**Hand-over note: hand-taught painting robot**

I visited a furniture finisher with two good painters and nobody who can program. They want a six-axis painting robot. The painter leads the gun through one part by hand, and the robot repeats it. Similar shops bring the demand to 50 robots a year.

**Work**
- Gun and fittings: 4 kg, centre of gravity within 100 mm of the tool flange's centre.
- The gun mount needs six M6 on a 30 mm circle and a 14 mm spigot.
- Flange reach: 1.8 m from the robot's vertical axis, at every height from 1.0 to 2.0 m, and 100° to each side.
- Gun speed 1 m/s, path repeated within ±3 mm.
- Leading the gun slowly must take less than 30 N anywhere in that space.
- If power or air fails while a painter holds the gun, the flange may sink 150 mm at most.

**Site**
- The spray booth is zone 2 for solvent vapour. Overspray settles everywhere.
- Fixed base, without plugs: at most 800 x 650 mm on the floor. The concrete is up to 20 mm out of level over that area.
- Mass at most 420 kg, for their lifting truck.
- Supply: 7 bar air, and a control console outside the booth with six servo channels, 400 V, 2,850 W of motors in all.

**Our side**
We are machine builders in sheet metal and machined parts. Fifty a year carries no casting patterns or injection moulds. Our tumbler takes only small pieces, so the edges of large plates need another way of being made safe to touch.

# The design

## What the painter's hand asks

The hand decides most of this design. It must move the arm with under 30 N, so weight, motor inertia and gear friction must all be kept from it. After teaching, the same arm must be stiff enough to repeat within ±3 mm.

The links are 1,000 and 1,180 mm, on a shoulder 1,060 mm above the floor and 105 mm ahead of the waist axis. The upper arm leans 55° each way. The forearm goes from 60° up to 50° down, less where the linkage would fold flat.

The lowest height is the hardest. At 1.0 m, with full lean, the forearm slopes 32.5° down: 105 + 819 + 995 + 135 mm of wrist = 2.05 m.

## Four choices, sized at the limits

| Question | Chosen | Rejected | Why it loses |
|---|---|---|---|
| Wrist motors | In the turret, with chains | At the wrist | Three motors with reducers weigh 4.6 kg before housings, more than the gun |
| Freeing the arm | A tooth clutch in each drive | Back-driving the gears | A large rotor is about ½ x 0.8 kg x 0.02² m²; times 200² it feels like 6.4 kg m² |
| Carrying the weight | Air cylinders | Counterweights | 253 N m with the upper arm level needs 86 kg at 0.3 m: about 460 kg in all |
| Turning the elbow | Crank and rod | A 1:1 chain | At 400 N m a sprocket of 66 mm radius pulls 6.1 kN; the 290 mm crank loads its rod with 2.8 kN at the sharpest angle |

Crank, rod, upper arm and forearm form a parallelogram. The forearm keeps its slope while the shoulder moves, so one cylinder can balance it.

## Letting go, and catching again

All six drives follow one layout in two sizes: motor with brake, strain wave reducer, sliding toothed ring, output shaft. Springs close the teeth and air opens them. On the large size, 6.5 bar on 1,461 mm² gives 950 N against about 245 N of spring in mesh and 410 N when lifted.

The flanks lean 4°. Since tan 4° is 0.07, friction holds the teeth together under torque while the springs take up the play. Roofs on the teeth lead them into a gap if the clutch shuts unaligned.

That costs some movement. Half a pitch of 34 teeth is 5.3° at the drive and 2.6° at the shoulder or elbow. At the flange that is 38 mm from the shoulder at full lean, 55 mm from the elbow and up to 26 mm from the wrist: about 120 mm.

## Weight carried on air

At full lean the weight asks an estimated 207 N m of the shoulder. An 80 mm cylinder at 5.8 bar pulls with 2.73 kN and gives 200 N m on its 80 mm lever. Lever and cylinder line up when the arm is upright, where no moment is wanted.

The elbow needs about 161 N m. Its cylinder pushes with 2.14 kN at 4.25 bar on a 75 mm lever and gives 160. A spring-closed valve in each cylinder's working port traps the air if the supply fades.

## What each axis needs and gets

For the main axes I take 1 m/s reached in 0.3 s; inertias are estimates, and the motors' rotors add 10 to 21 N m to each need. For the wrist I take the gun's weight at its longest lever.

| Axis | Need, N m | Drive, rated / peak | Transmission |
|---|---|---|---|
| Waist | 74 kg m² x 1.5 rad/s² = 111 | 200 / 490 | 50:1, gears 21 to 84 |
| Shoulder | 26 x 3.3 + 10 left by the balance = 96 | 170 / 400 | 100:1, chain 13 to 26 |
| Elbow | 22 x 2.8 + 10 = 72 | 170 / 400 | same, then crank and rod |
| Pitch | 39.2 N x 0.249 m = 9.8 | 19 / 40 | 50:1, chains |
| Yaw | 39.2 x 0.162 = 6.4 | 9 / 13.5 | 50:1, chains, mitre gears |
| Roll | 39.2 x 0.100 = 3.9 | 9 / 13.5 | 50:1, chains, two mitre pairs |

Three 750 W and three 200 W motors make 2,850 W. The main axes are geared 200:1, so 1 m/s at 1 m radius is 1,910 rpm. A 750 W, 2.4 N m motor is rated near 3,000.

At the waist's peak, the elbow bearings, 136 mm apart, each take at most 490 / 0.136 = 3.6 kN. Their static rating is 12.5 kN. The pitch chain pulls 40 / 0.0365 = 1.1 kN at its peak and breaks at 11 kN.

## Arm and wrist

The upper arm is a 70 x 90 x 4 mm tube with chains in front and behind, under sheet covers. Double sprockets on the shoulder and elbow axes pass the three wrist drives on. The forearm is welded from 3 mm sheet, 118 mm wide, and closed below by a screwed 2 mm lid. The chains are oiled through a slot of 84 x 36 mm near its nose. Open, it would let a finger or overspray reach them, so a 2 mm sheet lid with four screws covers it, which makes oiling a little slower. In the wrist, three shafts run inside one another and mitre gears turn the corners, so no cable runs through it; the gun's hoses and the teaching handle's cable pass outside.

## Fifty a year, without moulds

| Pieces | Material | Process and what it asks |
|---|---|---|
| Pedestal, turret frame | Steel S235 | Laser, weld; bearing and drive seats machined afterwards |
| Drive housings, wrist housings | Aluminium 6061 | Turned and drilled; round shapes |
| Clutch rings and carriers, main shafts | Steel 42CrMo4 | Turned, milled; seats ground, clutch teeth hardened |
| Inner wrist shafts | Steel 16MnCr5 | Turned, case-hardened, ground for needle bearings |
| Sprockets | Steel C45 | Turned, teeth milled |
| Crank, balance levers | Steel S355 | Laser, bored |
| Fork rod; elbow cheeks | Aluminium 6061; 7075 | Laser from flat plate |
| Forearm, arm covers | Aluminium 5052 | Laser, bend or roll; forearm bored in line after welding |
| White covers, skirt | ABS | Vacuum-formed with 3° draft, routed, dissipative paint |

Large plates that a hand meets get a milled 0.3 mm chamfer. Large sheets are brushed while flat.

Motors, reducers, encoders, slewing ring, bearings, chains, mitre gears, cylinders, valves and shock absorbers are bought.

## Vapour, cables and hoses

The motors sit in sealed cans. Purge air passes all six and the junction box in a row and ends at a pressure switch, so a leak anywhere cuts the voltage. Clutch switches and teaching handle are intrinsically safe circuits.

Five motor cables, signal cables and hoses rise through the hollow waist. About 400 mm of upright length takes 120° of twist, or 300° a metre; the motor cable is specified for 360°.

## Building it and getting back in

1. Weld and machine pedestal and turret; build the six drives on the bench.
2. Fit the waist drive, slewing ring, turret and remaining drives.
3. Lower the complete shoulder stack onto the cheeks; add chains and balancers.
4. Fit upper arm, forearm, rod and wrist; thread the chains open and close them with links.
5. Lay cables and hoses; fit lids and covers.

A hatch in the turret floor turns over the waist pinion, so pinion and drive screws come out with the turret in place. The wrist drives slide in slots to tension their short chains.

## Against the brief

| Target | Verdict |
|---|---|
| 4 kg gun | Drive torques hold it on all axes; wrist acceleration to be tested |
| Gun mount | Met: six M6 on 30 mm, 14 mm spigot |
| 1.8 m at 1.0 to 2.0 m height | Met: 2.05 m at the worst height |
| 100° each side | Met: 120° |
| 1 m/s | Motor speed suffices from 1 m radius outward; taught paths to be tested |
| ±3 mm | To be tested. Waist gear play alone is 0.12 mm at 168 mm radius, 1.6 mm in all at 2.2 m |
| Under 30 N | Missed in the worst wrist poses, elsewhere to be tested. The balance leaves about 10 N m each at shoulder and elbow: 13 N at the wrist with the links square, more when folded, and friction on top. The wrist itself is unbalanced, so the hand also holds up to 9.8 N m of the gun's tilt: two hands 200 mm apart would each need 49 N. Before release, a lighter dummy must be worked out that takes the gun's place in teaching, with the air pressure and the pressure switches of both balancers set lower to match, and a test must show that it keeps the hand under 30 N despite friction and the wrist's own weight. The finisher must first say whether the painters can teach without spraying |
| Sinks at most 150 mm | About 120 mm by geometry; to be tested. The drop while the clutches vent comes on top and must be worked out; if it passes 30 mm, they need quick-exhaust valves |
| Zone 2 | To be tested and certified |
| Overspray everywhere | Not shown: covers shield the chains, but the openings at shoulder and elbow let mist in. Seals or a cleaning interval must be worked out |
| Base 800 x 650 mm | Met: 713 x 550 mm with feet and sockets |
| 20 mm out of level | Met by threaded feet, which go 42 mm down or 55 mm up and take two floor anchors each |
| 420 kg | Not yet shown: 380 kg is an estimate. The pieces must be summed and the first robot weighed |
| 7 bar; 400 V, 2,850 W | Met: needs 6.5 bar; six 400 V motors, 3 x 750 + 3 x 200 = 2,850 W |
| 50 a year, no moulds | Met: only forming tools for covers and skirt |
| Edges safe to touch | By chamfer or brush; to be checked on the first robot |

Weak spots, all of them still open:
- Leading the gun takes too much force in the worst wrist poses, and the model below still lacks the teaching dummy with its lower pressure settings.
- The wrist has no hard stops. In teaching, the controller must shut the clutches at the range's ends, which has to be proved before release.
- The wrist's mitre gears are held by retaining compound, without nut or circlip. If a test in solvent vapour loosens them, they need one.
- No spring draws the clutch pistons clear of the toothed rings. After a release they may rub lightly; the wear is to be tested, and return springs added if it shows.
- If the waist hits its buffers at full speed and reach, it brakes at about 72 rad/s². Each elbow bearing may then see 28 kg m² x 72 / 0.136 m = 15 kN, above its static rating, so the elbow must be inspected after such a blow. Before release, softer buffers must bring the load under 12.5 kN, or larger bearings must be rated above it.
- At peak torque the shoulder and elbow reducers see 200 N m and the waist's sees 123 N m, which must be confirmed with their supplier, or the amplifiers' current limits lowered.

design.py (build123d, millimetres) builds the pieces and their assembly, and ends with product, the parts list, where each made piece names the folder of its shop programs. Its other words: bodies: what moves as one, the first standing still; joins: how the copies of a body hold; joints: a tree, each at 0 in the pose drawn; stops: copies that meet at the end of a range; loops: pins that close a linkage; couples: gears, screws, belts and cables; followers: pushed along until they touch; springs: their two ends; order: each copy with the way it comes from, and how far; show: about six seconds of the product at work; yearly: how many are made in a year; spec: the ratings, loads, sizes and flows of such a product; drives: what moves each axis; tools: tool points with their payload; harnesses: wires and cables with their ends, holds and runs, cut to length; tolerances: datums, sizes and fits that matter, by piece. Part 1 of 5:

FILE: design.py
import math
from collections import defaultdict, namedtuple
from contextlib import contextmanager
from functools import cache
from types import SimpleNamespace

from build123d import *


# ---------------------------------------------------------------- sizes
# Axes. Angles in the side view run from +x (the rear) over +z.
SHOULDER, ARM_Y = (-105, 1060), -45
UPPER, FORE, CRANK = 1000, 1180, 290
LEAN, DROOP, WRIST_PITCH = 13, 4.5, 137
WAIST_RANGE, SHOULDER_RANGE, ELBOW_UP, ELBOW_DOWN, WRIST_RANGE, OVERRUN = 120, 55, 60, 50, 360, 2

# Fits and threads
PLAY, TIGHT, PRESS, EDGE, GRINDING_STOCK, MILLING_STOCK = 0.04, 0.012, 0.03, 0.5, 0.2, 1.5
WARM_FIT, RING_PLAY = 0.02, 0.12  # a bearing in aluminium that warms up; the slewing ring in its seats
FLAT_PLAY, BLOCK_PLAY = 0.08, 0.2  # milled flats in a broached hub; a bearing block in its pocket
EDGE_BREAK = 0.3  # chamfered on the large plates that a hand meets, brushed on sheets before they are bent; not drawn
PITCH = {3: 0.5, 4: 0.7, 5: 0.8, 6: 1, 8: 1.25, 10: 1.5, 12: 1.75, 16: 2, 20: 2.5}
CLEAR = {3: 3.4, 4: 4.5, 5: 5.5, 6: 6.6, 8: 9, 10: 11, 12: 13.5, 20: 22}
CAP_HEAD = {3: 5.5, 4: 7, 5: 8.5, 6: 10, 8: 13, 10: 16, 12: 18}
BUTTON_HEAD = {3: 5.7, 4: 7.6, 5: 9.5, 6: 10.5, 8: 14}
SUNK_HEAD, GLAND_PITCH = 2.24, 1.5
KEYS = {5: (5, 3), 6: (6, 3.5), 8: (7, 4), 10: (8, 5)}  # DIN 6885: height and depth of the seat, by width
FLATS, BROACH_PILOT = {10: (8, 4), 20: (18, 6), 35: (32, 6)}, 0.5  # square and hexagon ends: size and number of the flats, by shaft
CLINCH = {4: (5.4, 7.9)}  # self-clinching nuts: hole and body
CORD, CORD_WIDTH, STILL_SQUEEZE, SLIDING_SQUEEZE = 2, 2.8, 0.4, 0.25

# Pedestal
BASE_Z, BASE_T, DRUM_R, DRUM_T, TOP_Z, TOP_T = 110, 25, 230, 10, 436, 20
BASE_TOP, PEDESTAL_TOP = BASE_Z + BASE_T, TOP_Z + TOP_T
DRUM_GAP = 56  # degrees that the drum is open toward the rear box
FOOT_FRONT, FOOT_REAR, FOOT_Y, EAR = -280, 320, 225, 40
FEET = [(x, y) for x in (FOOT_FRONT, FOOT_REAR) for y in (-FOOT_Y, FOOT_Y)]
ANCHOR_R = 36  # each foot takes two M10 floor anchors before the robot runs
BASE_FIXTURE_HOLES = [(x, y) for x in (-100, 100) for y in (-160, 160)]  # inside the drum
GUSSET_T, GUSSET_GAP = 8, 28
GUARD_R, GUARD_T, GUARD_H = 272, 2, 146
STRAP_T, STRAP_SWEEP, STRAP_ROWS = 3, 12, (45, 90)
BOX_X, BOX_T, BOX_H, BOX_BEND = 360, 3, 296, 6
BOX_PLAN = [(-25, DRUM_R + BOX_T), (200, DRUM_R + BOX_T), (BOX_X, 130)]
BOX_SCREWS, PANEL_T, PANEL_Z = range(25, BOX_H, 80), 4, 275
MOTOR_SOCKETS = [(40, 315), (60, 185), (-60, 185), (20, 185), (0, 225), (-20, 185)]  # axes 1 to 6
SIGNAL_SOCKETS, VALVE_SOCKET = [(40, 360), (0, 268)], (45, 235)  # waist encoder and turret bus; valve island
SWITCH_SOCKET, WAIST_SWITCH_SOCKET = (-40, 275), (0, 360)  # the intrinsically safe circuits
PURGE_INLET, SUPPLY_INLET = (-40, 315), (-45, 235)
EARTH_STUDS = [(290, 90), (345, 185), (300, 130), (358, 155)]  # for the turret, the booth's conductor, the socket plate and the rear box
PANEL_EARTH, BOX_EARTH, PANEL_FOOT = (72, 280), (116, 215), 40
LUG, LUG_T, CLAMP_H, CLAMP_PITCH, BUNDLE, LOWER_CLAMP_X, UPPER_CLAMP_Z = 70, 8, 25, 45, 32, 150, 625

# Waist
RING_D, RING_H, RING_PILOT, RING_SEAT, SEAT_BORE, RING_BOLTS, FLOOR_BOLTS = 486, 56, 350, 2, 382, 226.5, 187.5
RING_Z = PEDESTAL_TOP - RING_SEAT
WAIST_MODULE, RING_TEETH, PINION_TEETH, PINION_FACE, WAIST_PORTS = 4, 84, 21, (26, 60), 90
BACKLASH = 0.06
WAIST_X = -WAIST_MODULE * (RING_TEETH - PINION_TEETH) / 2
FLOOR_Z, FLOOR_T, FLOOR_R = RING_Z + RING_H - RING_SEAT, 25, 258
FLOOR_TOP = FLOOR_Z + FLOOR_T
WAIST_STOP_R, WAIST_PIN_D, WAIST_BUFFER = 130, 36, (30, 56, 40)  # 165 J in 8 of squeeze bend pin and post with 285 and 310 MPa
FIXTURE_HOLES = [(x, y) for x in (-50, 50) for y in (-85, 85)]
HATCH_D, HATCH_ANGLE, HATCH_BOLTS = 110, 165, 64

# White body: outlines in the side view as (x, z, corner radius)
RIM_Y, BAND_Y, PANEL_Y, SKIN, DRAFT, TRIM, NOTCH_R = 40, 285, 265, 3, 3, 12, 15
COVER_FRONT = [(-30, 655, 30), (-30, 1158, 30), (-225, 1158, 100), (-322, 1060, 150), (-314, 815, 250), (-212, 655, 45)]
COVER_REAR = [(-100, 660, 45), (235, 660, 90), (305, 790, 150), (300, 985, 170), (170, 1135, 170), (-100, 1142, 45)]
FACET_X, FACET_ANGLE, BROW_Z, BROW_ANGLE, CROWN_R, ROOT_R = -198, 55, 1092, 50, 40, 4
CREASES, CREASE_R, CREASE_DEPTH, LIP_R = (740, 895, 1000), 16, 2.5, 10
FLOOR_NOTCH, ARM_NOTCH, RIM_NOTCH_R = (-182, 240, 158, 660), (-305, 190, 112, 1130), 5  # from x, to x, out to y, about z
SKIRT_Z, DECK_Z, SKIRT_R, SKIRT_CORNER, SKIRT_DIP, DIP_RUN = 560, 650, 280, (-204, 205), 16, (80, 170)
FRONT_POSTS, REAR_POSTS = ([(x, side * y) for x, y in posts for side in (-1, 1)] for posts in ([(-222, 110), (-186, 164)], [(120, 210)]))
SKIRT_POSTS = FRONT_POSTS + REAR_POSTS

# Turret
CHEEK_Y, CHEEK_T, CHEEK_INSET, CHEEK_FOOT, CHEEK_TOP, STRIP_T = 108, 15, 14, (-175, 215), {-1: 1050, 1: 1085}, 2
CHEEK_OUT = CHEEK_Y + CHEEK_T
FRONT_EDGE, REAR_EDGES = COVER_FRONT[4:6], [COVER_REAR[k:k + 2] for k in (1, 2, 3)]
COVER_SCREWS = [(FRONT_EDGE, 135), (REAR_EDGES[0], 95), (REAR_EDGES[1], 90), (REAR_EDGES[2], 80)]
STRIP_SCREWS = [(FRONT_EDGE, 85), (FRONT_EDGE, 155), (REAR_EDGES[0], 68), (REAR_EDGES[2], 110)]
FRONT_STRIP, REAR_STRIP = (70, 166), (54, 135)
SHOULDER_DRIVE, ELBOW_DRIVE = (180, 785), (-143, 752)
SHOULDER_PORTS, ELBOW_PORTS, WRIST_PORTS = -110, -80, (-10, -90, -60)
WRIST_DRIVE_R, WRIST_DRIVE_ANGLES, TAKE_UP = 283.2, (-31, -50.5, -70), (-2, 8)  # for chains of 82 links, until they have worn 2 % longer
WALL_Y, WALL_T, HOOD_X, HOOD_Z = -5, 8, (50, 190), 1018
PILLARS, TIE_BARS, BAR_D = [(164, 983), (-90, 846)], [(212, 1028), (-228, 775)], 30
LACING_D, LACING_HOLES, TURRET_LACING, PEDESTAL_LACING = 12, range(28, 190, 16), (267, 820), (100, 95)
RESERVOIRS, RESERVOIR_NECK, RESERVOIR_MOUTH = [(-28, 722), (232, 890)], 20, 24
JUNCTION, JUNCTION_SIZE, JUNCTION_WALL, JUNCTION_FLOOR, GLAND_STEP, GLAND_Z = (192, 0), (96, 200, 36), 6, 9, 20, 19
GASKET, GASKET_SEAT = 3, 2
BOARD_SIZE, BOARD_X, SPACER_H = (50, 170, 1.6), 10, 5
BOARD_HOLES = [(-5, -60), (-5, 0), (-5, 60), (20, -80), (20, 80)]
GLAND_ROW = [(k - 3.5) * GLAND_STEP for k in range(6)]
ISLAND, ISLAND_SIZE, ISLAND_STEP = (9, 150), (300, 44, 50), 18
SWITCH_BOX, SWITCH_BOX_SIZE = (25, 80), (170, 30, 22)
TURRET_EARTH, ARM_EARTH, CLAMPING_HOLES = (-90, -60), (268, 935), [(-140, 600), (-255, 935), (172, 1062)]

# Shoulder and balancers
SHAFT_D, SHOULDER_RACE, BLOCK_Y, BLOCK_T, BLOCK_H, BLOCK_W, BLOCK_BOLTS = 35, 72, 107, 20, 46, 140, 57
BLOCK_EAR, BLOCK_BORE, BLOCK_CORNER, POCKET_R = 20, 65, 5, 5
SPROCKET_Y, MAIN_CHAIN_Y, LEVER_Y, LEVER_T, BALANCER_Y, EYE_W = 124, 139, 151, 15, 205, 21  # the barrels pass the pinions' end washers by 5
SHAFT_END, END_KEY = LEVER_Y + LEVER_T - 1, (10, 40, 144.5)
LEVER, SHOULDER_SPAN, ELBOW_SPAN, SHOULDER_BALANCER, ELBOW_BALANCER, ELBOW_LEVER, STOP_PIN = {"shoulder": 80, "elbow": 75}, 390, 374, -55, -90, 10, 95
CYLINDER_STROKE, REAR_EYE, ROD_EYE, PORT_THREAD = 140, 36, 64, (13.2, 1.337)  # lengths to ISO 21287 and ISO 8139; ports G1/4
BARREL_END = REAR_EYE + 54 + CYLINDER_STROKE
CYLINDER_SHUT, PISTON_X = BARREL_END + 10 + ROD_EYE, (50, 70)
CRANK_Y, CRANK_T, CRANK_BOLTS, CRANK_HUB, BELL_D, BELL_START, BELL_DEPTH, BELL_RACE = 18, 15, 44, 106, 70, 20, 76, (30, 55, 19)
STOP_R, STOP_GAP, STOP_PIN_D, STOP_PIN_Y, STOP_PIN_SEAT_DEPTH = 95, 1, 24, 91.5, 32  # a stop is met STOP_GAP degrees past the range
ABSORBER = SimpleNamespace(thread=20, body=75, rod=22, button=12, stroke=12, nut=(24, 6), seat=32)  # lengths from the button's face
STOP_W, STOP_T, STOP_EAR, STOP_H, STOP_BOLTS = 72, 25, 12, 14, 25
HUB_D, HUB_T, HUB_BOLTS, DOWEL_D = 78, 7, 30, 10

# Chains to ISO 606 and their wheels
FINE = SimpleNamespace(pitch=9.525, roller=5.08, tooth=4.3, inner=4.78, outer=11.7, plate=9)  # 06C-1
HEAVY = SimpleNamespace(pitch=15.875, roller=10.16, tooth=9.1, inner=9.65, outer=19.6, plate=14.7)  # 10B-1
MAIN_TEETH, MAIN_PINION_TEETH, ARM_TEETH, IDLER_TEETH, WRIST_TEETH = 26, 13, 30, 26, 19
SPROCKET_TEETH = (24, 18, 12)  # axes 4 to 6 make up to one, two and three turns each way, and no turnbuckle or tie rod meets a wheel
IDLER_ROW, IDLER_RACE, TIE_ROD = 7, (SHAFT_D, 55, 15), (6, 600)
IDLERS, IDLER_SPACERS = [(28, 1), (0, 1), (-28, -1)], {"Idler spacer": 9.5, "Long idler spacer": 13}  # axes 4 to 6: place across the arm, and the side of the large row
FORE_ROWS = [y - side * IDLER_ROW for y, side in IDLERS]

# Upper arm
TUBE, TUBE_T, TUBE_END, ARM_DEPTH, LID_T, LID_BEND = 70, 4, 930, 165, 2, 20
TUBE_W = 90  # across the robot
FLANGE_Z, FLANGE_T, FLANGE_X, FOOT_T, FOOT_R, FOOT_CORNER = 88, 12, 95, 15, 42, 70
TUBE_START = FLANGE_Z + FLANGE_T
FLANGE_SCREWS, FLANGE_SCREW_Y = (-84, -38, 0, 38, 84), TUBE_W / 2 + 8
LID_POSTS, POST_Y = (140, 330, 520, 710), -10
CHAIN_SLOT, SLOT_ANGLE = 740, 30  # lets the forearm's chains pass when the elbow folds
ELBOW_CHEEK_T, ELBOW_CHEEK_R, ELBOW_CHEEK_H, NUT_PLATE_T, AXLE_D, CHEEK_DOWEL = 8, 32, 400, 5, 20, 16
ELBOW_ROWS, ELBOW_COLUMN, ELBOW_DOWELS = (-90, -130, -350), 16, [(0, -110), (0, -325)]
ELBOW_SCREWS = [(x, z) for x in (-ELBOW_COLUMN, 0, ELBOW_COLUMN) for z in ELBOW_ROWS] + [(0, -240)]

# Forearm and rod
FORE_W, FORE_T, NOSE_R, TAIL, TAIL_R, TAIL_END = 118, 3, 47, (75, 19), 73, 14
BELLY, BELLY_H, BELLY_SCREWS, BELLY_SCREW_Z = (42, 905), 20, range(56, 900, 105), 12
ELBOW_PILOT, ELBOW_BOLTS, ELBOW_RACE, WRIST_PILOT, WRIST_BOLTS, WRIST_FLANGE, BOSS_BOLTS = 52, 33, (AXLE_D, 47, 18), 62, 37, 84, 20
SPOT_FACE = (WRIST_FLANGE + 2, 0.5)  # under the wrist's hub and cap
WRIST_SEAT = FORE_W / 2 - SPOT_FACE[1]
PRONG_Y, PRONG_W, ROD_T, ROD_END, BALL_W, WASHER_T = 115, 22, 20, 34, 16, 2.5
STEM_Y = CRANK_Y - WASHER_T - BALL_W / 2 - ARM_Y
PIN_END = PRONG_Y - BALL_W / 2 - WASHER_T
SADDLES, SADDLE_H, SADDLE_T, SADDLE_BOLTS, CONDUIT_D = (215, 675, 1135), 34, 10, 32, 36
BRACKET_X, BRACKET_W, BRACKET_H = 108, 52, 34
NOSE_SLOT = (52, 84, 36)  # through which the chains are oiled: middle, length, width
OILING_LID, OILING_LID_SCREWS = (100, 82, 8), (36, 34)  # length, width and corners; the screws' nuts lie beside the chains
ARM_SADDLE, ARM_SADDLE_TURN = 640, 30
FOOT_GLAND, TUBE_GLAND = (66, 24), (-12, 530)  # the arm's cable runs up inside the tube

# Wrist
WRIST_SIDE, WRIST_NECK, FLANGE_FACE, HUB_START, HUB_END, NECK_END, NOSE_END = 143, 135, 62, 36, 85, 87, 50
MITRE_MODULE, MITRE_BACKLASH, SHIM, THRUST_T, END_PLAY = 2, 0.03, 0.5, 1, 0.1
BIG_MITRE = SimpleNamespace(teeth=26, face=8, bore=20, hub=36, recess=28, back=42, shim=28)
SMALL_MITRE = SimpleNamespace(teeth=18, face=8, bore=10, hub=20, recess=0, back=26, shim=16)  # at 1.5 x 13.5 N m: flanks 1330 MPa, roots 430
for mitre_size in (BIG_MITRE, SMALL_MITRE):  # from the apex: the shoulder of its shaft, and the end of the tube that the shaft runs in
    mitre_size.shoulder = mitre_size.back + SHIM
    mitre_size.thrust = mitre_size.shoulder + THRUST_T + END_PLAY
SQUARE_END = 14.5  # from the apex to the end of a small gear's shaft
BALL_A = SimpleNamespace(r=49, neck=66, start=HUB_END + 1 - WRIST_SIDE, seat=59, shoulder=-BIG_MITRE.thrust, bore=56, depth=29, flat=33, mouth=55.5, bolts=32, screw=4)
BALL_B = SimpleNamespace(r=38, neck=50, start=NECK_END + 1 - WRIST_NECK, seat=43, shoulder=-SMALL_MITRE.thrust, bore=40, depth=21, flat=26, mouth=39.5, bolts=24.5, screw=3)
BALL_SCREW_Z, BALL_DRAW, BALL_SPIGOT = 7, 0.2, 3  # the countersinks lie off their threads, so the screws draw a housing onto its shoulder
PITCH_RACE, ROLL_RACE, ROLL_CLIP, RING_PIN, CAP_T = (35, 55, 10), (15, 35, 11), 14.3, (3, 6), 3
CAP_RACE, ROLL_END = WRIST_SEAT + CAP_T - ROLL_RACE[2], -WRIST_SEAT - CAP_T - 3
WRIST_HUBS = [(35, 48, HUB_START, 29), (20, 34, FORE_ROWS[0] - FINE.tooth / 2 - THRUST_T - END_PLAY, 6), (10, 22, -CAP_RACE, -34)]  # axes 4 to 6: shaft, hub, its end, set screw
TOOL_FACE, TOOL_SPIGOT, TOOL_BOLTS, HOLDER_T = 42, 14, 15, 5
HOLDER_PATH = [(24, 0), (-34, 0, 10), (-90, 56)]

# Drive units along their axis: z = 0 is the mounting face, the output points to +z
BEARING_Z, ENCODER_Z, DOG_Z, TEETH_Z, STEP_Z, PISTON_Z, SLIDER_Z, HEAD_END, CARRIER_Z, RACE_Z, CASE_FLANGE = -12, -18, -26, -34, -37, -47, -52, -60, -57, -62, -70
DOG_H, STROKE, POCKET, PLATE_T, PIN_LENGTH, CAN_T, CAN_LID_T = 4, 5, 12, 18, 35, 5, 4
DOG_FLANK, DOG_ROOF, DOG_RIDGE, DOG_GAP = 4, 30, 0.3, 0.2
PORT_FLAT, PAD_SIZE, PAD_PORTS = 2, (92, 26, 8), (-30, -2, 34)  # ports: socket, purge in and out
SWITCH_Z, SWITCH_PITCH, SWITCH_ENDS, SWITCH_NOTCH = -55, 0.5, (-11.5, 13.5), 8  # the clutch switch sees the ring's flange, 0.5 off, until the teeth are home
MOTOR_OUTLET = (9, 22, 85)  # the hood from which a motor's wires run forward: height, width, distance from the flange
SPRING_FREE, SPRING_LENGTH = 35, SLIDER_Z - CARRIER_Z + 2 * POCKET  # a pair presses with 245 or 200 N, three times the piston's drag
LARGE = SimpleNamespace(
    size="Large", d=116, pilot=(70, 14), mount=(46, 8, 30), bearing=(30, 55, 19), seal=(35, 47, 5), hub=(16, 38), key=(8, 20, 27), end_screw=8, washer=(44, 6),
    chamber=80, encoder=(44, 34), dogs=(62, 76), piston=(78, 88, 98), pins=(23, 10), spring=(12, 2, 22), race=(60, 78, 10), clip=(57, 2, 2.5), tie=(53.5, 5), case=96,
    spline=(85, 12), spline_bolts=(37.5, 4, 30), spline_count=12, cup=(62, 40), cup_bolts=(15, 6, 16), motor=(80, 140), motor_pilot=70, motor_bolts=(45, 6), motor_shaft=19, motor_key=6,
    shaft_length=35, teeth=34, needle=(16, 22, 12), pilot_pin=60)
SMALL = SimpleNamespace(
    size="Small", d=92, pilot=(40, 9), mount=(39, 6, 45), bearing=(17, 35, 14), seal=(20, 30, 5), hub=(11, 67), key=(5, 40, 39), end_screw=5, washer=(25, 4),
    chamber=58, encoder=(27, 23), dogs=(40, 54), piston=(56, 64, 74), pins=(14.5, 6), spring=(9, 1.6, 13.5), race=(40, 52, 7), clip=(37.5, 1.75, 2), tie=(41.5, 4), case=74,
    spline=(60, 8), spline_bolts=(27, 3, 25), spline_count=6, cup=(43, 32), cup_bolts=(10, 4, 12), motor=(60, 110), motor_pilot=50, motor_bolts=(35, 5), motor_shaft=14, motor_key=5,
    shaft_length=30, teeth=22, needle=(10, 14, 10), pilot_pin=50)
for unit in (LARGE, SMALL):
    unit.race_end = RACE_Z - 2 * unit.race[2]
    unit.carrier_end = unit.race_end - 6
    unit.gear_end = unit.carrier_end - unit.cup[1]
    unit.motor_z = unit.gear_end - PLATE_T
    unit.can_end = unit.motor_z - unit.motor[1] - 4
    unit.can_screw_z, unit.pad_z, unit.flat = unit.gear_end - 7, unit.motor_z - 58, unit.d / 2 - PORT_FLAT
    unit.can_seal, unit.can_mouth, unit.can_step = unit.d - 2 * CAN_T + 1, unit.d - 2 * CAN_T + 3, unit.can_screw_z - 3
    unit.pilot_z = CARRIER_Z - unit.needle[2] - 1
    unit.pilot_seat = unit.needle[0] - PLAY, TEETH_Z, unit.pilot_z + unit.pilot_pin
    unit.encoder_flat = unit.encoder[0] / 2 + 3


# ---------------------------------------------------------------- places and features
UP, DOWN, FLIP, TURN_OVER = (0, 0, 1), (0, 0, -1), Rot(180, 0, 0), Rot(0, 180, 0)
ON_BASE, UNDER = (Align.CENTER, Align.CENTER, Align.MIN), (Align.CENTER, Align.CENTER, Align.MAX)


def polar(r, angle, centre=(0, 0)):
    return centre[0] + r * math.cos(math.radians(angle)), centre[1] + r * math.sin(math.radians(angle))


def heading(a, b):
    return math.degrees(math.atan2(b[1] - a[1], b[0] - a[0]))


def asin(ratio):
    return math.degrees(math.asin(ratio))


def far(point=(0, 0), y=0, angle=0):
    """A place in the side view whose z points to +y, and whose x lies at the angle."""
    return Pos(point[0], y, point[1]) * Rot(0, -angle, 0) * Rot(-90, 0, 0)


def near(point=(0, 0), y=0, angle=0):
    """The same with z pointing to -y."""
    return far(point, y, angle) * FLIP


def spots(points, z=0):
    return [Pos(x, y, z) for x, y in points]


def circle_of(r, count, z=0, start=45, centre=(0, 0)):
    return spots([polar(r, start + 360 * k / count, centre) for k in range(count)], z)


def radial(r, z, angles=(0,)):
    return [Rot(0, 0, a) * Pos(r, 0, z) * Rot(0, 90, 0) for a in angles]


def flipped(seats):
    return [seat * FLIP for seat in seats]


def within(frame, seats, lift=0):
    return [frame * seat * Pos(0, 0, lift) for seat in seats]


def rod(d, z0, z1, mode=Mode.ADD):
    with Locations((0, 0, (z0 + z1) / 2)):
        Cylinder(d / 2, abs(z1 - z0), mode=mode)


def block(xs, ys, zs, mode=Mode.ADD):
    with Locations((sum(xs) / 2, sum(ys) / 2, sum(zs) / 2)):
        Box(*(abs(b - a) for a, b in (xs, ys, zs)), mode=mode)


def hexagon(flats, z0, z1, mode=Mode.ADD):
    with BuildSketch(Plane.XY.offset(z0)) as section:
        RegularPolygon(flats / 2, 6, major_radius=False)
    extrude(section.sketch, z1 - z0, mode=mode)


def holes(seats, d, depth):
    """Holes that go down from each seat."""
    with Locations(*seats):
        Cylinder(d / 2, depth, align=UNDER, mode=Mode.SUBTRACT)


def taps(seats, m, depth):
    """Blind threads, with the core hole three pitches deeper."""
    holes(seats, m, depth)
    holes(seats, m - PITCH[m], depth + 3 * PITCH[m])


def countersinks(seats, m, depth):
    """Holes for ISO 10642 screws."""
    holes(seats, CLEAR[m], depth)
    with Locations(*within(Pos(), seats, 1)):
        Cone(m / 2, SUNK_HEAD * m / 2 + 1, (SUNK_HEAD - 1) * m / 2 + 1, align=UNDER, mode=Mode.SUBTRACT)


def groove(d0, d1, z0, z1):
    with BuildSketch(Plane.XY.offset(z0)) as section:
        Circle(max(d0, d1) / 2)
        Circle(min(d0, d1) / 2, mode=Mode.SUBTRACT)
    extrude(section.sketch, z1 - z0, mode=Mode.SUBTRACT)


def cord_groove(bore, z, squeeze):
    groove(bore - 2 * (CORD - squeeze), bore + 1, z - CORD_WIDTH / 2, z + CORD_WIDTH / 2)


def keyseat(d, width, length, z, angle=0):
    with BuildSketch(Plane(radial(d / 2 - KEYS[width][1], z, [angle])[0])) as seat:
        SlotOverall(length, width - TIGHT)
    extrude(seat.sketch, KEYS[width][1], mode=Mode.SUBTRACT)


def open_seat(width, length, z):
    """The seat of a square-ended key, which runs out of the shaft's end."""
    return width, length + width + 1.6, z


def twin_keyseats(d, sizes):
    for angle in (0, 180):
        keyseat(d, *open_seat(*sizes), angle)


def keyway_top(d, width):
    return d / 2 + KEYS[width][0] - KEYS[width][1] + 0.3


def keyway(d, width, z0, z1, twin=False):
    top = keyway_top(d, width)
    block((-top if twin else 0, top), (-width / 2, width / 2), (z0, z1), Mode.SUBTRACT)


def polygon_of(d, play=0):
    size, count = FLATS[d]
    with BuildSketch() as shape:
        RegularPolygon((size - play) / 2, count, major_radius=False, rotation=90 + 180 / count)
    return shape.sketch


def flats(d, z0, z1):
    """The square or hexagon on a shaft's end; the hub stops on its shoulder."""
    with BuildSketch(Plane.XY.offset(z0)) as section:
        Circle(d)
        add(polygon_of(d, FLAT_PLAY), mode=Mode.SUBTRACT)
    extrude(section.sketch, z1 - z0, mode=Mode.SUBTRACT)


def broached(d, z0, z1):
    extrude(Pos(0, 0, z0) * polygon_of(d), z1 - z0, mode=Mode.SUBTRACT)


def mount_seats(u, z=0, ports=0, centre=(0, 0)):
    """A drive unit's four screws. The large one's lie in a rectangle, which keeps the waist's out from under the slewing ring."""
    r, _, angle = u.mount
    return spots([polar(r, ports + a, centre) for a in (angle, 180 - angle, 180 + angle, -angle)], z)


def outline(corners, plane=Plane.XY, inset=0):
    """A polygon of (x, y) or (x, y, corner radius)."""
    turning = sum(a[0] * b[1] - a[1] * b[0] for a, b in zip(corners, [*corners[1:], corners[0]]))
    with BuildSketch(plane) as shape:
        Polygon(*[c[:2] for c in corners][::1 if turning > 0 else -1], align=None)
        for x, y, *radius in corners:
            if radius:
                fillet(shape.vertices().sort_by_distance((x, y, 0))[0], radius[0])
        if inset:
            offset(amount=-inset)
    return shape.sketch


def both_sides(half):
    return [*half, *[(x, -y, *r) for x, y, *r in half[::-1]]]


def folded(path, thickness, plane=Plane.XY):
    """The section of a bent sheet. The path is one face, with that face's radii; the metal lies on its left."""
    ways = [heading(a, b) for a, b in zip(path, path[1:])]
    other = []
    for corner, before, after in zip(path, [ways[0], *ways], [*ways, ways[-1]]):
        bend = (after - before + 180) % 360 - 180
        point = polar(thickness / math.cos(math.radians(bend / 2)), before + bend / 2 + 90, corner)
        other.append((*point, *[r - math.copysign(thickness, bend) for r in corner[2:]]))
    return outline([*path, *other[::-1]], plane)


def link(a, ra, b, rb, plane=Plane.XY):
    """Two circles and what lies between their tangents."""
    way, side = heading(a, b), 90 - asin((ra - rb) / math.dist(a, b))
    with BuildSketch(plane) as shape:
        with BuildLine():
            first = ThreePointArc(*[polar(ra, way + turn, a) for turn in (side, 180, -side)])
            second = ThreePointArc(*[polar(rb, way + turn, b) for turn in (-side, 0, side)])
            Line(first @ 1, second @ 0)
            Line(second @ 1, first @ 0)
        make_face()
    return shape.sketch


def turned(z0, outside, inside=0, edge=EDGE):
    """Revolves steps of (diameter, up to z) that begin at z0, with lead-in chamfers. inside is a bore, or steps too."""
    def corners(steps):
        starts = [z0, *(z for _, z in steps)]
        return [Vector(d / 2, z) for (d, end), start in zip(steps, starts) for z in (start, end)]

    points = corners(outside) + corners(inside if isinstance(inside, list) else [(inside, outside[-1][1])])[::-1]
    profile = []
    for before, point, after in zip([points[-1], *points], points, [*points[1:], points[0]]):
        into, out = point - before, after - point
        if edge and point.X and into.cross(out).Z > 0 and min(into.length, out.length) > 2.5 * edge:
            profile += [point - into.normalized() * edge, point + out.normalized() * edge]
        else:
            profile.append(point)
    revolve(outline([(p.X, p.Y) for p in profile], Plane.XZ), Axis.Z)


def rolled(r, thickness, zs, sweep, start=0):
    """A sheet that is rolled about z to the outer radius r."""
    corners = [(r - thickness, zs[0]), (r, zs[0]), (r, zs[1]), (r - thickness, zs[1])]
    revolve(outline(corners, Plane.XZ.rotated((0, 0, start))), Axis.Z, sweep)


def pitch_radius(chain, teeth):
    return chain.pitch / 2 / math.sin(math.pi / teeth)


def tip_diameter(chain, teeth):
    return round(2 * pitch_radius(chain, teeth) + 0.45 * chain.pitch)


def tooth_gap(chain, teeth):
    """Three arcs about +x: a seat for the roller between two flanks, each struck from the next roller."""
    r, half, seat = pitch_radius(chain, teeth), 180 / teeth, chain.roller / 2 + 0.1
    flank = [polar(chain.pitch - seat, half - 90 + swing, polar(r, 2 * half)) for swing in (0, 20, 40)]
    lower = [(x, -y) for x, y in flank]
    return [flank[::-1], [flank[0], (r - seat, 0), lower[0]], lower]


def chain_teeth(chain, teeth, z):
    """Cuts a row of teeth about the plane z."""
    arcs = tooth_gap(chain, teeth)
    with BuildSketch() as gap:
        with BuildLine():
            for arc in arcs:
                ThreePointArc(*arc)
            Polyline(arcs[2][2], (pitch_radius(chain, teeth) + chain.pitch, 0), arcs[0][0])
        make_face()
    with BuildSketch(Plane.XY.offset(z)) as gaps:
        with PolarLocations(0, teeth, 180 / teeth):
            add(gap.sketch)
    extrude(gaps.sketch, chain.tooth / 2, both=True, mode=Mode.SUBTRACT)


def tooth_angle(module, teeth, r, backlash):
    """Half the angle that a 20 degree involute tooth spans at the radius r."""
    def involute(a):
        return math.tan(a) - a

    pressure = math.radians(20)
    base = module * teeth / 2 * math.cos(pressure)
    return math.degrees((math.pi / 2 - backlash / module) / teeth + involute(pressure) - involute(math.acos(min(base / r, 1))))


def gear_outline(module, teeth, root, tip, backlash, root_radius=0):
    start = max(root, module * teeth / 2 * math.cos(math.radians(20)))
    radii = [start + (tip - start) * share for share in (0, 0.1, 0.3, 0.6, 1)]
    with BuildSketch() as shape:
        with BuildLine():
            for k in range(teeth):
                middle, foot = 360 * k / teeth, tooth_angle(module, teeth, start, backlash)
                rising, falling = ([polar(r, middle + side * tooth_angle(module, teeth, r, backlash)) for r in radii] for side in (-1, 1))
                Spline(*rising)
                ThreePointArc(rising[-1], polar(tip, middle), falling[-1])
                Spline(*falling[::-1])
                if start > root:
                    Line(polar(root, middle - foot), rising[0])
                    Line(falling[0], polar(root, middle + foot))
                ThreePointArc(*[polar(root, middle + a) for a in (foot, 180 / teeth, 360 / teeth - foot)])
        make_face()
        if root_radius:
            fillet(shape.vertices().filter_by(lambda v: math.hypot(v.X, v.Y) < root + 0.01), root_radius)
    return shape.sketch


def on_edge(edge, along, inset, y=0):
    """A seat on a straight edge of the white body's outline, looking outward."""
    way = heading(*edge)
    x, z = polar(inset, way + 90, polar(along, way, edge[0]))
    return Pos(x, y, z) * Rot(0, 180 - way, 0)


def cover_seats(side):
    y = CHEEK_Y + CHEEK_T / 2 + 0.5
    return [on_edge(edge, along, (y - RIM_Y) * math.tan(math.radians(DRAFT)), side * y) * Rot(-side * DRAFT, 0, 0) for edge, along in COVER_SCREWS]


def strip_seats(side):
    return [on_edge(edge, along, CHEEK_INSET - STRIP_T, side * (CHEEK_Y + CHEEK_T / 2)) for edge, along in STRIP_SCREWS]


ELBOW = polar(UPPER, 90 - LEAN, SHOULDER)
CRANK_ANGLE = 180 + DROOP
CRANK_TIP, ROD_TOP, WRIST = polar(CRANK, CRANK_ANGLE, SHOULDER), polar(CRANK, CRANK_ANGLE, ELBOW), polar(FORE, CRANK_ANGLE, ELBOW)
ARM = Pos(SHOULDER[0], ARM_Y, SHOULDER[1]) * Rot(0, LEAN, 0)
FOREARM = Pos(ELBOW[0], ARM_Y, ELBOW[1]) * Rot(0, -DROOP, 0)
ROD = Pos(CRANK_TIP[0], ARM_Y, CRANK_TIP[1]) * Rot(0, LEAN, 0)
AXIS_4 = far(WRIST, ARM_Y, WRIST_PITCH)
AXIS_5 = AXIS_4 * Pos(0, 0, WRIST_SIDE) * Rot(0, 90, 0) * Rot(0, 0, -90)
AXIS_6 = AXIS_5 * Pos(0, 0, WRIST_NECK) * Rot(0, 90, 0) * Rot(0, 0, 90)
WRIST_DRIVES, DRIVE_SLOTS = ([polar(WRIST_DRIVE_R + out, a, SHOULDER) for a in WRIST_DRIVE_ANGLES] for out in (0, sum(TAKE_UP) / 2))
SHOULDER_STUD, ELBOW_STUD = polar(SHOULDER_SPAN, SHOULDER_BALANCER, SHOULDER), polar(ELBOW_SPAN, ELBOW_BALANCER, SHOULDER)
FAR_CHEEK, NEAR_CHEEK = far(ELBOW, ARM_Y + TUBE_W / 2, 180 - LEAN), near(ELBOW, ARM_Y - TUBE_W / 2, -LEAN)

# The forearm's back and belly, from the nose rearward, in the forearm's frame
NOSE = (-FORE, 0)
FORE_TAPER = asin((TAIL_R - NOSE_R) / math.dist(NOSE, TAIL))
BACK_SLOPE, BELLY_SLOPE = heading(NOSE, TAIL) + FORE_TAPER, heading(NOSE, TAIL) - FORE_TAPER
FORE_BACK = Pos(-FORE, 0, 0) * Rot(0, -BACK_SLOPE, 0) * Pos(0, 0, NOSE_R)
FORE_BELLY = Pos(-FORE, 0, 0) * Rot(0, -BELLY_SLOPE, 0) * Pos(0, 0, -NOSE_R)

# Seats that several pieces share
SIDES = (Rot(90, 0, 0), Rot(-90, 0, 0))
GUARD_SEATS = radial(GUARD_R, TOP_T / 2, range(15, 360, 30))
STRAP_SEATS = {side: [radial(GUARD_R, z, [side * STRAP_SWEEP / 4])[0] for z in STRAP_ROWS] for side in (-1, 1)}
BOX_SEATS = [seat for z in BOX_SCREWS for seat in radial(DRUM_R + BOX_T, z, (90, 270))]
PANEL_X = BOX_X - BOX_T
PANEL, PANEL_FOOT_SEATS = Plane.YZ.offset(PANEL_X).location, spots([(PANEL_X - PANEL_FOOT + 12, y) for y in (-92, 92)], BASE_TOP)
PANEL_SEATS = spots([(y, PANEL_Z + z) for y in (-95, 95) for z in (-115, 0, 115)])
LUG_SEATS = spots([(-CLAMP_PITCH / 2, 0), (CLAMP_PITCH / 2, 0)])
CLIP_SEAT = radial(BAR_D / 2, 150, [180])
LOWER_CLAMP = Pos(LOWER_CLAMP_X, 0) * Rot(0, 0, 90)
SADDLE_SEATS = spots([(0, -SADDLE_BOLTS), (0, SADDLE_BOLTS)])
ARM_SADDLE_SEAT = far((0, ARM_SADDLE), TUBE_W / 2 + ELBOW_CHEEK_T, ARM_SADDLE_TURN)
WRIST_SEATS, RING_PIN_SEATS = circle_of(WRIST_BOLTS, 10, start=90), circle_of(WRIST_BOLTS, 2, start=0)
POST_SEATS = {side: [Pos(0, POST_Y, z) * Rot(0, side * 90, 0) for z in LID_POSTS] for side in (-1, 1)}
BELLY_SEATS = [Pos(x, 0, BELLY_SCREW_Z) * side * Pos(0, 0, FORE_W / 2) for side in SIDES for x in BELLY_SCREWS]
JUNCTION_SEATS = spots([(-25, -55), (-25, 55)])
JUNCTION_LID_SEATS = spots([(x * (JUNCTION_SIZE[0] / 2 - 6), y * (JUNCTION_SIZE[1] / 2 - 5)) for x in (-1, 1) for y in (-1, 1)])
JUNCTION_GLANDS = [Pos(-JUNCTION_SIZE[0] / 2, y, GLAND_Z) * Rot(0, -90, 0) for y in GLAND_ROW]
BOARD_SEATS = spots(BOARD_HOLES)
ISLAND_SEATS = spots([(side * (ISLAND_SIZE[0] / 2 + 8), 0) for side in (-1, 1)])
WAIST_BUFFERS = [polar(WAIST_STOP_R, side * (WAIST_RANGE + OVERRUN + 2 * asin((WAIST_BUFFER[1] + WAIST_PIN_D) / 4 / WAIST_STOP_R))) for side in (-1, 1)]
HATCH = Rot(0, 0, HATCH_ANGLE) * Pos(-WAIST_X, 0)
HATCH_SEATS = spots([(-HATCH_BOLTS, 0), (HATCH_BOLTS, 0)])
HOOD_SCREWS = [(HOOD_X[0] + 20, HOOD_Z + 16), (HOOD_X[1] - 20, HOOD_Z + 16)]
BRACKET_SEATS = spots([(BRACKET_X + 21, y) for y in (-17, 17)])
BRACKET_PORTS = [Pos(BRACKET_X, y, 21) * Rot(0, -90, 0) for y in (-12, 13)]
OILING_LID_SEATS = spots([(NOSE_SLOT[0] + x * OILING_LID_SCREWS[0], y * OILING_LID_SCREWS[1]) for x in (-1, 1) for y in (-1, 1)])
BACK_SEATS = [seat for x in SADDLES for seat in within(FORE_BACK * Pos(x, 0), SADDLE_SEATS)] + within(FORE_BACK, BRACKET_SEATS + OILING_LID_SEATS)
FOOT_EDGE = heading((0, 0), (FOOT_CORNER, FLANGE_X)) - asin(FOOT_R / math.hypot(FOOT_CORNER, FLANGE_X))
STOP_SEATS = spots([(-STOP_BOLTS, 0), (STOP_BOLTS, 0)])
STOP_UPRIGHT = Plane.XZ.offset(-STOP_T / 2).location


def stop_pair(ends, offset, centre=(0, 0)):
    """Where two stop blocks stand on a plate. What strikes them lies at these angles at the range's ends, offset from the axis; it is square to them at half their stroke."""
    past, back = STOP_GAP + asin(ABSORBER.stroke / 2 / STOP_R), offset - ABSORBER.stroke / 2 + ABSORBER.seat + STOP_T / 2
    return [Pos(*centre) * Rot(0, 0, end + side * past) * Pos(STOP_R, side * back) * Rot(0, 0, 90 - 90 * side) for side, end in zip((-1, 1), ends)]


# The near arm foot meets the left cheek's stops, the stop pin the right cheek's, and the far foot the crank's before the parallelogram folds too far
SHOULDER_STOPS = stop_pair((90 - SHOULDER_RANGE - FOOT_EDGE, 90 + SHOULDER_RANGE + FOOT_EDGE), FOOT_R, SHOULDER)
ELBOW_STOPS = stop_pair((180 + STOP_PIN - ELBOW_UP, 180 + STOP_PIN + ELBOW_DOWN), STOP_PIN_D / 2, SHOULDER)
CRANK_STOPS = stop_pair((90 - ELBOW_UP - FOOT_EDGE, 90 + ELBOW_DOWN + FOOT_EDGE), FOOT_R)


# ---------------------------------------------------------------- pedestal
def make_base_plate():
    front, rear, side = FOOT_FRONT - EAR, BOX_X + 10, FOOT_Y + EAR
    with BuildPart() as plate:
        extrude(outline(both_sides([(rear, side, 40), (front, side, 30), (front, FOOT_Y - EAR, 30), (-200, 100)])), BASE_T)
        rod(2 * DRUM_R + 40, 0, BASE_T)
        holes(spots(FEET, BASE_T), CLEAR[20], BASE_T)
        holes(spots(BASE_FIXTURE_HOLES, BASE_T), CLEAR[6], BASE_T)
        taps(spots(EARTH_STUDS, BASE_T) + within(LOWER_CLAMP, LUG_SEATS, BASE_T) + within(Pos(), PANEL_FOOT_SEATS, -BASE_Z), 6, 14)
        holes([Pos(WAIST_X + 10, 15, BASE_T)], 180, BASE_T)  # the waist drive goes in here; for service it is lowered into it and tilted out to the rear
    return plate.part


def make_drum():
    with BuildPart() as drum:
        rolled(DRUM_R, DRUM_T, (0, TOP_Z - BASE_TOP), 360 - DRUM_GAP, DRUM_GAP / 2)
        holes(within(Pos(), BOX_SEATS, -BOX_T), 5, DRUM_T + 1)
    return drum.part


def make_top_plate():
    """The slewing ring's recess and the drive's bore are cut in one set-up after welding, which fixes the gears' distance."""
    with BuildPart() as plate:
        rod(2 * (GUARD_R - GUARD_T) - 0.4, 0, TOP_T)
        rod(100, 0, TOP_T, Mode.SUBTRACT)
        groove(SEAT_BORE, RING_D + RING_PLAY, TOP_T - RING_SEAT, TOP_T)
        drive_holes(LARGE, (WAIST_X, 0), WAIST_PORTS, TOP_T)
        holes(circle_of(RING_BOLTS, 12, TOP_T, 15), 10, TOP_T)
        holes(spots(WAIST_BUFFERS, TOP_T), WAIST_BUFFER[0] + 0.4, TOP_T)
        holes(spots([PEDESTAL_LACING], TOP_T), CLEAR[5], TOP_T)
        holes(spots(FIXTURE_HOLES, TOP_T), CLEAR[6], TOP_T)
        taps(within(Pos(), GUARD_SEATS, -GUARD_T), 5, 12)
    return plate.part


def make_buffer_post():
    d, _, height = WAIST_BUFFER
    with BuildPart() as post:
        turned(4 - TOP_T, [(d, height)])
        taps([Pos(0, 0, height)], LARGE.end_screw, 16)
    return post.part


def drive_holes(u, centre, ports, thickness):
    """The pilot bore and four screw holes that take a drive unit."""
    holes(spots([centre], thickness), u.pilot[0], thickness)
    holes(mount_seats(u, thickness, ports, centre), CLEAR[u.mount[1]], thickness)


def make_gusset():
    with BuildPart() as gusset:
        extrude(outline([(0, 0), (100, 0), (100, 15), (15, 150), (0, 150)]), GUSSET_T)
    return gusset.part


def make_clamp_lug():
    with BuildPart() as lug:
        block((-LUG / 2, LUG / 2), (FLOOR_TOP - UPPER_CLAMP_Z, 15), (0, LUG_T))
        holes(within(Pos(), LUG_SEATS, LUG_T), 6, LUG_T)
    return lug.part


def make_guard_band():
    with BuildPart() as band:
        rolled(GUARD_R, GUARD_T, (0, GUARD_H), 179.8, 0.1)
        holes(GUARD_SEATS, CLEAR[5], GUARD_T + 1)
        holes(STRAP_SEATS[1] + within(Rot(0, 0, 180), STRAP_SEATS[-1]), CLEAR[4], GUARD_T + 1)
    return band.part


def make_band_strap():
    """Joins the guard band's halves behind their seam"""
    with BuildPart() as strap:
        rolled(GUARD_R - GUARD_T, STRAP_T, (STRAP_ROWS[0] - 12, STRAP_ROWS[1] + 12), STRAP_SWEEP, -STRAP_SWEEP / 2)
        holes(STRAP_SEATS[1] + STRAP_SEATS[-1], 4, GUARD_T + STRAP_T + 1)
    return strap.part


BOX_PATH = both_sides([BOX_PLAN[0], *[(*p, BOX_BEND) for p in BOX_PLAN[1:]]])[::-1]


def make_rear_box():
    """No cable ends on its inside, so it slides off over the sockets."""
    with BuildPart() as box:
        extrude(folded(BOX_PATH, BOX_T), BOX_H)
        with BuildSketch(Plane.YZ.offset(BOX_X)):
            with Locations((0, PANEL_Z - BASE_TOP)):
                RectangleRounded(165, 235, 10)
        extrude(amount=-BOX_T, mode=Mode.SUBTRACT)
        holes(BOX_SEATS, CLEAR[5], BOX_T)
        holes(within(Pos(0, 0, -BASE_TOP) * PANEL, PANEL_SEATS, BOX_T), CLEAR[5], BOX_T)
        holes([Pos(0, 0, -BASE_TOP) * PANEL * Pos(*BOX_EARTH, BOX_T)], 6, BOX_T)
    return box.part


def make_rear_box_top():
    with BuildPart() as top:
        extrude(outline(both_sides([(80, BOX_PLAN[0][1]), *[(*p, BOX_BEND) for p in BOX_PLAN[1:]]])), BOX_T)
        rod(2 * DRUM_R + 2, 0, BOX_T, Mode.SUBTRACT)
    return top.part


def make_socket_plate():
    """Stands on the base plate behind the rear box's window. Unplugged and taken off, it opens the way to the waist drive"""
    path = [(PANEL_X - PANEL_FOOT, BASE_TOP), (PANEL_X, BASE_TOP, 2 * PANEL_T), (PANEL_X, PANEL_Z + 132)]
    with BuildPart() as plate:
        extrude(folded(path, PANEL_T, Plane.XZ), 107, both=True)
        holes(within(PANEL, PANEL_SEATS), 5, PANEL_T)
        holes(within(Pos(), PANEL_FOOT_SEATS, PANEL_T), CLEAR[6], PANEL_T)
        for points, thread in ((MOTOR_SOCKETS, 20), ([*SIGNAL_SOCKETS, VALVE_SOCKET, SWITCH_SOCKET, WAIST_SWITCH_SOCKET, SUPPLY_INLET], 16), ([PURGE_INLET], 12), ([PANEL_EARTH], 6)):
            holes(within(PANEL, spots(points)), thread, PANEL_T)
    return plate.part


def make_waist_pinion():
    r = WAIST_MODULE * PINION_TEETH / 2
    with BuildPart() as pinion:
        turned(LARGE.hub[0], [(48, PINION_FACE[0]), (2 * (r + WAIST_MODULE), PINION_FACE[1])], [(LARGE.bearing[0], LARGE.hub[1]), (LARGE.washer[0] + 4, PINION_FACE[1])])
        extrude(gear_outline(WAIST_MODULE, PINION_TEETH, r - 1.25 * WAIST_MODULE, r + WAIST_MODULE + 0.3, BACKLASH, 2), PINION_FACE[1] + 1, dir=UP, mode=Mode.INTERSECT)
        keyway(LARGE.bearing[0], LARGE.key[0], *LARGE.hub, twin=True)
    return pinion.part


# ---------------------------------------------------------------- drive units, in two sizes
def port_flat(u, z0, z1):
    """The face on which sockets and fittings seal, or their pad lies."""
    block((u.flat, u.d), (-u.d / 2, u.d / 2), (z0, z1), Mode.SUBTRACT)


def make_drive_head(u):
    """Holds the output bearing and the encoder, and is the cylinder of the ring piston."""
    with BuildPart() as head:
        turned(HEAD_END, [(u.d, 0), (u.pilot[0] - PLAY, u.pilot[1])],
               [(u.piston[2], STEP_Z), (u.piston[1], DOG_Z), (u.chamber, BEARING_Z), (u.bearing[1] - WARM_FIT, BEARING_Z + u.bearing[2]), (u.seal[1], u.pilot[1])])
        port_flat(u, HEAD_END, 0)
        taps(mount_seats(u), u.mount[1], 2 * u.mount[1] + 2)
        taps(flipped(circle_of(u.tie[0], 4, HEAD_END)), u.tie[1], 12)
        taps(flipped(circle_of(u.encoder[1], 2, BEARING_Z, 90)), 3, 7)
        holes(radial(u.flat, ENCODER_Z), 12, 11)
        holes(radial(u.flat, ENCODER_Z), 12 - GLAND_PITCH, u.flat - u.chamber / 2 + 1)
        holes(radial(u.flat, STEP_Z - 2), 5, 5)
        holes(radial(u.flat, STEP_Z - 2), 5 - PITCH[5], u.flat - u.piston[2] / 2 + 0.5)
        holes(radial(u.flat, SWITCH_Z), 5, -SWITCH_ENDS[0])
    return head.part


def make_drive_case(u):
    """Holds the carrier's two bearings and the circular spline."""
    seat = u.gear_end + u.spline[1]
    with BuildPart() as case:
        turned(u.gear_end + 2.5, [(u.case, CASE_FLANGE), (u.d, HEAD_END), (u.piston[2] - PLAY, PISTON_Z - STROKE)],
               [(u.spline[0], seat), (u.cup[0] + 3, u.race_end - 4), (u.race[1] - 4, u.race_end), (u.race[1], CARRIER_Z - 1), (u.piston[1] + 3, PISTON_Z - STROKE)])
        groove(u.race[1] - 1, u.race[1] + 3, RACE_Z, RACE_Z + u.clip[2] + 0.1)
        block((0, u.d), (-SWITCH_NOTCH / 2, SWITCH_NOTCH / 2), (CARRIER_Z - 1, 0), Mode.SUBTRACT)
        holes(circle_of(u.tie[0], 4, HEAD_END), CLEAR[u.tie[1]], HEAD_END - CASE_FLANGE)
        taps(flipped(circle_of(u.spline_bolts[0], u.spline_count, seat, 0)), u.spline_bolts[1], 11)
    return case.part


CAN_SCREWS, CAN_LEAD_IN = (90, 210, 330), 30


def make_motor_plate(u):
    seats = flipped(circle_of(u.spline_bolts[0], u.spline_count, u.motor_z, 0))
    with BuildPart() as plate:
        turned(u.motor_z, [(u.can_seal - 0.2, u.can_step), (u.can_mouth - 0.2, u.gear_end - 1), (u.d, u.gear_end + 2)],
               [(u.motor_pilot, u.motor_z + 3), (u.cup[0], u.gear_end), (u.spline[0], u.gear_end + 2)])
        cord_groove(u.can_seal, u.motor_z + 4, STILL_SQUEEZE)
        holes(seats, CLEAR[u.spline_bolts[1]], PLATE_T)
        holes(seats, CAP_HEAD[u.spline_bolts[1]] + 1, 8)
        taps(flipped(circle_of(u.motor_bolts[0], 4, u.motor_z)), u.motor_bolts[1], 10)
        taps(radial(u.can_mouth / 2, u.can_screw_z, CAN_SCREWS), 4, 8)
    return plate.part


def make_can_tube(u):
    with BuildPart() as tube:
        turned(u.can_end, [(u.d, u.gear_end - 1)], u.d - 2 * CAN_T)
    return tube.part


def make_motor_can(u):
    """Bored after welding. Its screw holes lie in a mouth that is wider than the O-ring, which a cone then leads into its seat."""
    seal, mouth = u.can_seal / 2, u.can_mouth / 2
    cone_end = u.can_step - (mouth - seal) / math.tan(math.radians(CAN_LEAD_IN))
    with BuildPart() as can:
        add(make_can_tube(u))
        revolve(outline([(0, u.motor_z - 1), (seal, u.motor_z - 1), (seal, cone_end), (mouth, u.can_step), (mouth, u.gear_end), (0, u.gear_end)], Plane.XZ), Axis.Z, mode=Mode.SUBTRACT)
        holes(radial(u.d / 2, u.can_screw_z, CAN_SCREWS), CLEAR[4], CAN_T + 1)
        port_flat(u, u.can_end, u.gear_end)
        for x, d in zip(PAD_PORTS, (17, CLEAR[5], CLEAR[5])):
            holes(radial(u.flat, u.pad_z - x), d, CAN_T)
    return can.part


def make_port_pad():
    """Welded all round onto a motor can, and then tapped for its socket and purge fittings."""
    with BuildPart() as pad:
        with BuildSketch():
            RectangleRounded(*PAD_SIZE[:2], 6)
        extrude(amount=PAD_SIZE[2])
        for x, m in zip(PAD_PORTS, (16, 5, 5)):
            holes([Pos(x, 0, PAD_SIZE[2])], m, PAD_SIZE[2])
    return pad.part


def make_can_lid(u):
    with BuildPart() as lid:
        rod(u.d - CAN_T, 0, CAN_LID_T)
    return lid.part

def dog(u):
    """One clutch tooth along x, about its pitch plane. Its roof leads it into a gap wherever the arm stands;
    its flanks lean less than their angle of friction, so the springs wedge out all play and no torque parts them."""
    tip, eave = DOG_H / 2 - DOG_GAP, 3
    half = [(DOG_RIDGE / 2, tip), (DOG_RIDGE / 2 + eave, tip - eave * math.tan(math.radians(DOG_ROOF))), (DOG_RIDGE / 2 + eave, -DOG_H)]
    with BuildPart() as tooth:
        extrude(outline([*half, *[(-y, z) for y, z in half[::-1]]], Plane.YZ.offset(u.dogs[0] / 2 - 2)), (u.dogs[1] - u.dogs[0]) / 2 + 4)
        for side in (-1, 1):
            split(bisect_by=Plane(Rot(0, 0, side * 90 / u.teeth) * Rot(side * (DOG_FLANK - 90), 0, 0)), keep=Keep.BOTTOM)
    return tooth.part


def dog_gaps(u):
    with BuildPart() as gaps:
        rod(u.dogs[1] + 1, -DOG_H / 2, DOG_H / 2)
        with PolarLocations(0, u.teeth):
            add(dog(u), mode=Mode.SUBTRACT)
    return gaps.part


def cut_dogs(u, turn):
    with Locations(Pos(0, 0, TEETH_Z - DOG_H / 2) * turn):
        add(dog_gaps(u), mode=Mode.SUBTRACT)


def make_output_shaft(u, stock=0):
    """Runs in the head's double-row bearing, and by its pilot pin in the carrier's needle bearing."""
    d, end = u.bearing[0], u.hub[1] - 0.5
    with BuildPart() as shaft:
        turned(TEETH_Z - DOG_H + DOG_GAP, [(u.dogs[1], DOG_Z), (d + TIGHT + stock, u.hub[0]), (d - PLAY + stock, end)], [(u.dogs[0], TEETH_Z), (0, end)])
        cut_dogs(u, FLIP)
        rod(u.needle[0] - stock if stock else u.pilot_seat[0], *u.pilot_seat[1:], Mode.SUBTRACT)
        if u is LARGE:
            twin_keyseats(d, u.key)
        else:
            keyseat(d, *u.key)
        taps([Pos(0, 0, end)], u.end_screw, 2 * u.end_screw)
    return shaft.part


def make_clutch_ring(u, stock=0):
    """Slides on the carrier's four pins; two springs press it into the output shaft's teeth."""
    root, tip = TEETH_Z - DOG_H, TEETH_Z - DOG_GAP
    with BuildPart() as ring:
        turned(SLIDER_Z, [(u.piston[1], PISTON_Z - 1), (u.dogs[1], tip)], [(2 * u.pins[1], root), (u.dogs[0], tip)])
        cut_dogs(u, Rot(0, 0, 180 / u.teeth))
        holes(circle_of(u.pins[0], 4, root), u.pins[1] + 2 - stock, root - SLIDER_Z)
        holes(flipped(circle_of(u.spring[2], 2, SLIDER_Z, 90)), u.spring[0] + 1, POCKET)
    return ring.part


def make_clutch_carrier(u, stock=0):
    with BuildPart() as carrier:
        turned(u.carrier_end, [(u.race[0] + TIGHT + stock, RACE_Z), (u.race[0] + 4, CARRIER_Z)], [(u.needle[0] + 2, CARRIER_Z - u.needle[2]), (u.needle[1] - stock, CARRIER_Z)])
        groove(u.clip[0], u.race[0] + 1, u.race_end - u.clip[1] - 0.1, u.race_end)
        holes(circle_of(u.pins[0], 4, CARRIER_Z), u.pins[1], CARRIER_Z - u.carrier_end)
        holes(circle_of(u.spring[2], 2, CARRIER_Z, 90), u.spring[0] + 1, POCKET)
        taps(flipped(circle_of(u.cup_bolts[0], 8, u.carrier_end, 22.5)), u.cup_bolts[1], u.cup_bolts[2] - 4)
    return carrier.part


PISTON_CORDS = (DOG_Z - 3, PISTON_Z + 4)


def make_ring_piston(u):
    with BuildPart() as piston:
        turned(PISTON_Z, [(u.piston[2] - 0.1, STEP_Z - 2), (u.piston[1] - 0.1, DOG_Z)], u.piston[0])
        for bore, z in zip(u.piston[1:], PISTON_CORDS):
            cord_groove(bore, z, SLIDING_SQUEEZE)
    return piston.part


def make_clutch_spring(u):
    with BuildPart() as spring:
        turned(0, [(u.spring[0], SPRING_LENGTH)], u.spring[0] - 2 * u.spring[1], edge=0)
    return spring.part


def make_seal_sleeve(u, stock=0):
    return make_spacer(u.bearing[0] + TIGHT - PRESS - stock, u.seal[0] + stock, u.hub[0] - BEARING_Z - u.bearing[2])


def make_end_washer(u):
    with BuildPart() as washer:
        turned(0, [u.washer])
        countersinks([Pos(0, 0, u.washer[1])], u.end_screw, u.washer[1])
    return washer.part


def make_main_pinion():
    z = MAIN_CHAIN_Y - CHEEK_Y
    with BuildPart() as pinion:
        turned(LARGE.hub[0], [(48, z - HEAVY.tooth / 2), (tip_diameter(HEAVY, MAIN_PINION_TEETH), z + HEAVY.tooth / 2), (48, LARGE.hub[1])], LARGE.bearing[0])
        chain_teeth(HEAVY, MAIN_PINION_TEETH, z)
        keyway(LARGE.bearing[0], LARGE.key[0], *LARGE.hub, twin=True)
    return pinion.part


def wrist_pinion_row(axis):
    return WALL_Y - ARM_Y - FORE_ROWS[axis - 4]


def make_wrist_pinion(axis):
    z = wrist_pinion_row(axis)
    with BuildPart() as pinion:
        turned(SMALL.hub[0], [(30, z - FINE.tooth / 2), (tip_diameter(FINE, WRIST_TEETH), z + FINE.tooth / 2), (30, SMALL.hub[1])], SMALL.bearing[0])
        chain_teeth(FINE, WRIST_TEETH, z)
        keyway(SMALL.bearing[0], SMALL.key[0], *SMALL.hub)
    return pinion.part


# ---------------------------------------------------------------- turret
def make_turret_floor():
    """Its underside is faced after welding, round a spigot that centres it in the slewing ring."""
    with BuildPart() as floor:
        rod(2 * FLOOR_R, 0, FLOOR_T)
        rod(2 * CLAMP_H, 0, FLOOR_T, Mode.SUBTRACT)
        groove(RING_PILOT - RING_PLAY, 2 * FLOOR_R + 2, 0, RING_SEAT)
        holes(spots(FIXTURE_HOLES, FLOOR_T), CLEAR[6], FLOOR_T)
        holes(circle_of(FLOOR_BOLTS, 12, FLOOR_T, 0), CLEAR[10], FLOOR_T)
        holes(circle_of(FLOOR_BOLTS, 12, FLOOR_T, 0), 18, 11)
        holes([Pos(WAIST_STOP_R, 0, FLOOR_T)], WAIST_PIN_D + 0.4, FLOOR_T)
        holes([HATCH * Pos(0, 0, FLOOR_T)], HATCH_D, FLOOR_T)
        taps(within(HATCH, HATCH_SEATS, FLOOR_T), 5, 10)
        holes(spots(SKIRT_POSTS, FLOOR_T), 8, FLOOR_T)
        taps(within(Pos(*JUNCTION, FLOOR_T), JUNCTION_SEATS) + within(Pos(*ISLAND, FLOOR_T), ISLAND_SEATS) + spots([TURRET_EARTH], FLOOR_T), 6, 12)
        taps(within(Pos(*SWITCH_BOX, FLOOR_T), SWITCH_BOX_SEATS), 4, 10)
    return floor.part


def make_hatch_lid():
    """With the hatch turned over it, the waist drive's pinion and screws come out while the turret stays on."""
    with BuildPart() as lid:
        for x in (-HATCH_BOLTS, HATCH_BOLTS):
            extrude(link((0, 0), HATCH_D / 2 + 5, (x, 0), 9), STRIP_T, dir=UP)
        holes(within(Pos(), HATCH_SEATS, STRIP_T), CLEAR[5], STRIP_T)
    return lid.part


def block_pocket(top, stock=0):
    """Locates a bearing block; both cheeks' pockets are milled in line after welding."""
    x, half, seat = SHOULDER[0], (BLOCK_W + BLOCK_PLAY) / 2 - stock, SHOULDER[1] - BLOCK_H + stock
    return [(x - half, top), (x - half, seat, POCKET_R), (x + half, seat, POCKET_R), (x + half, top)]
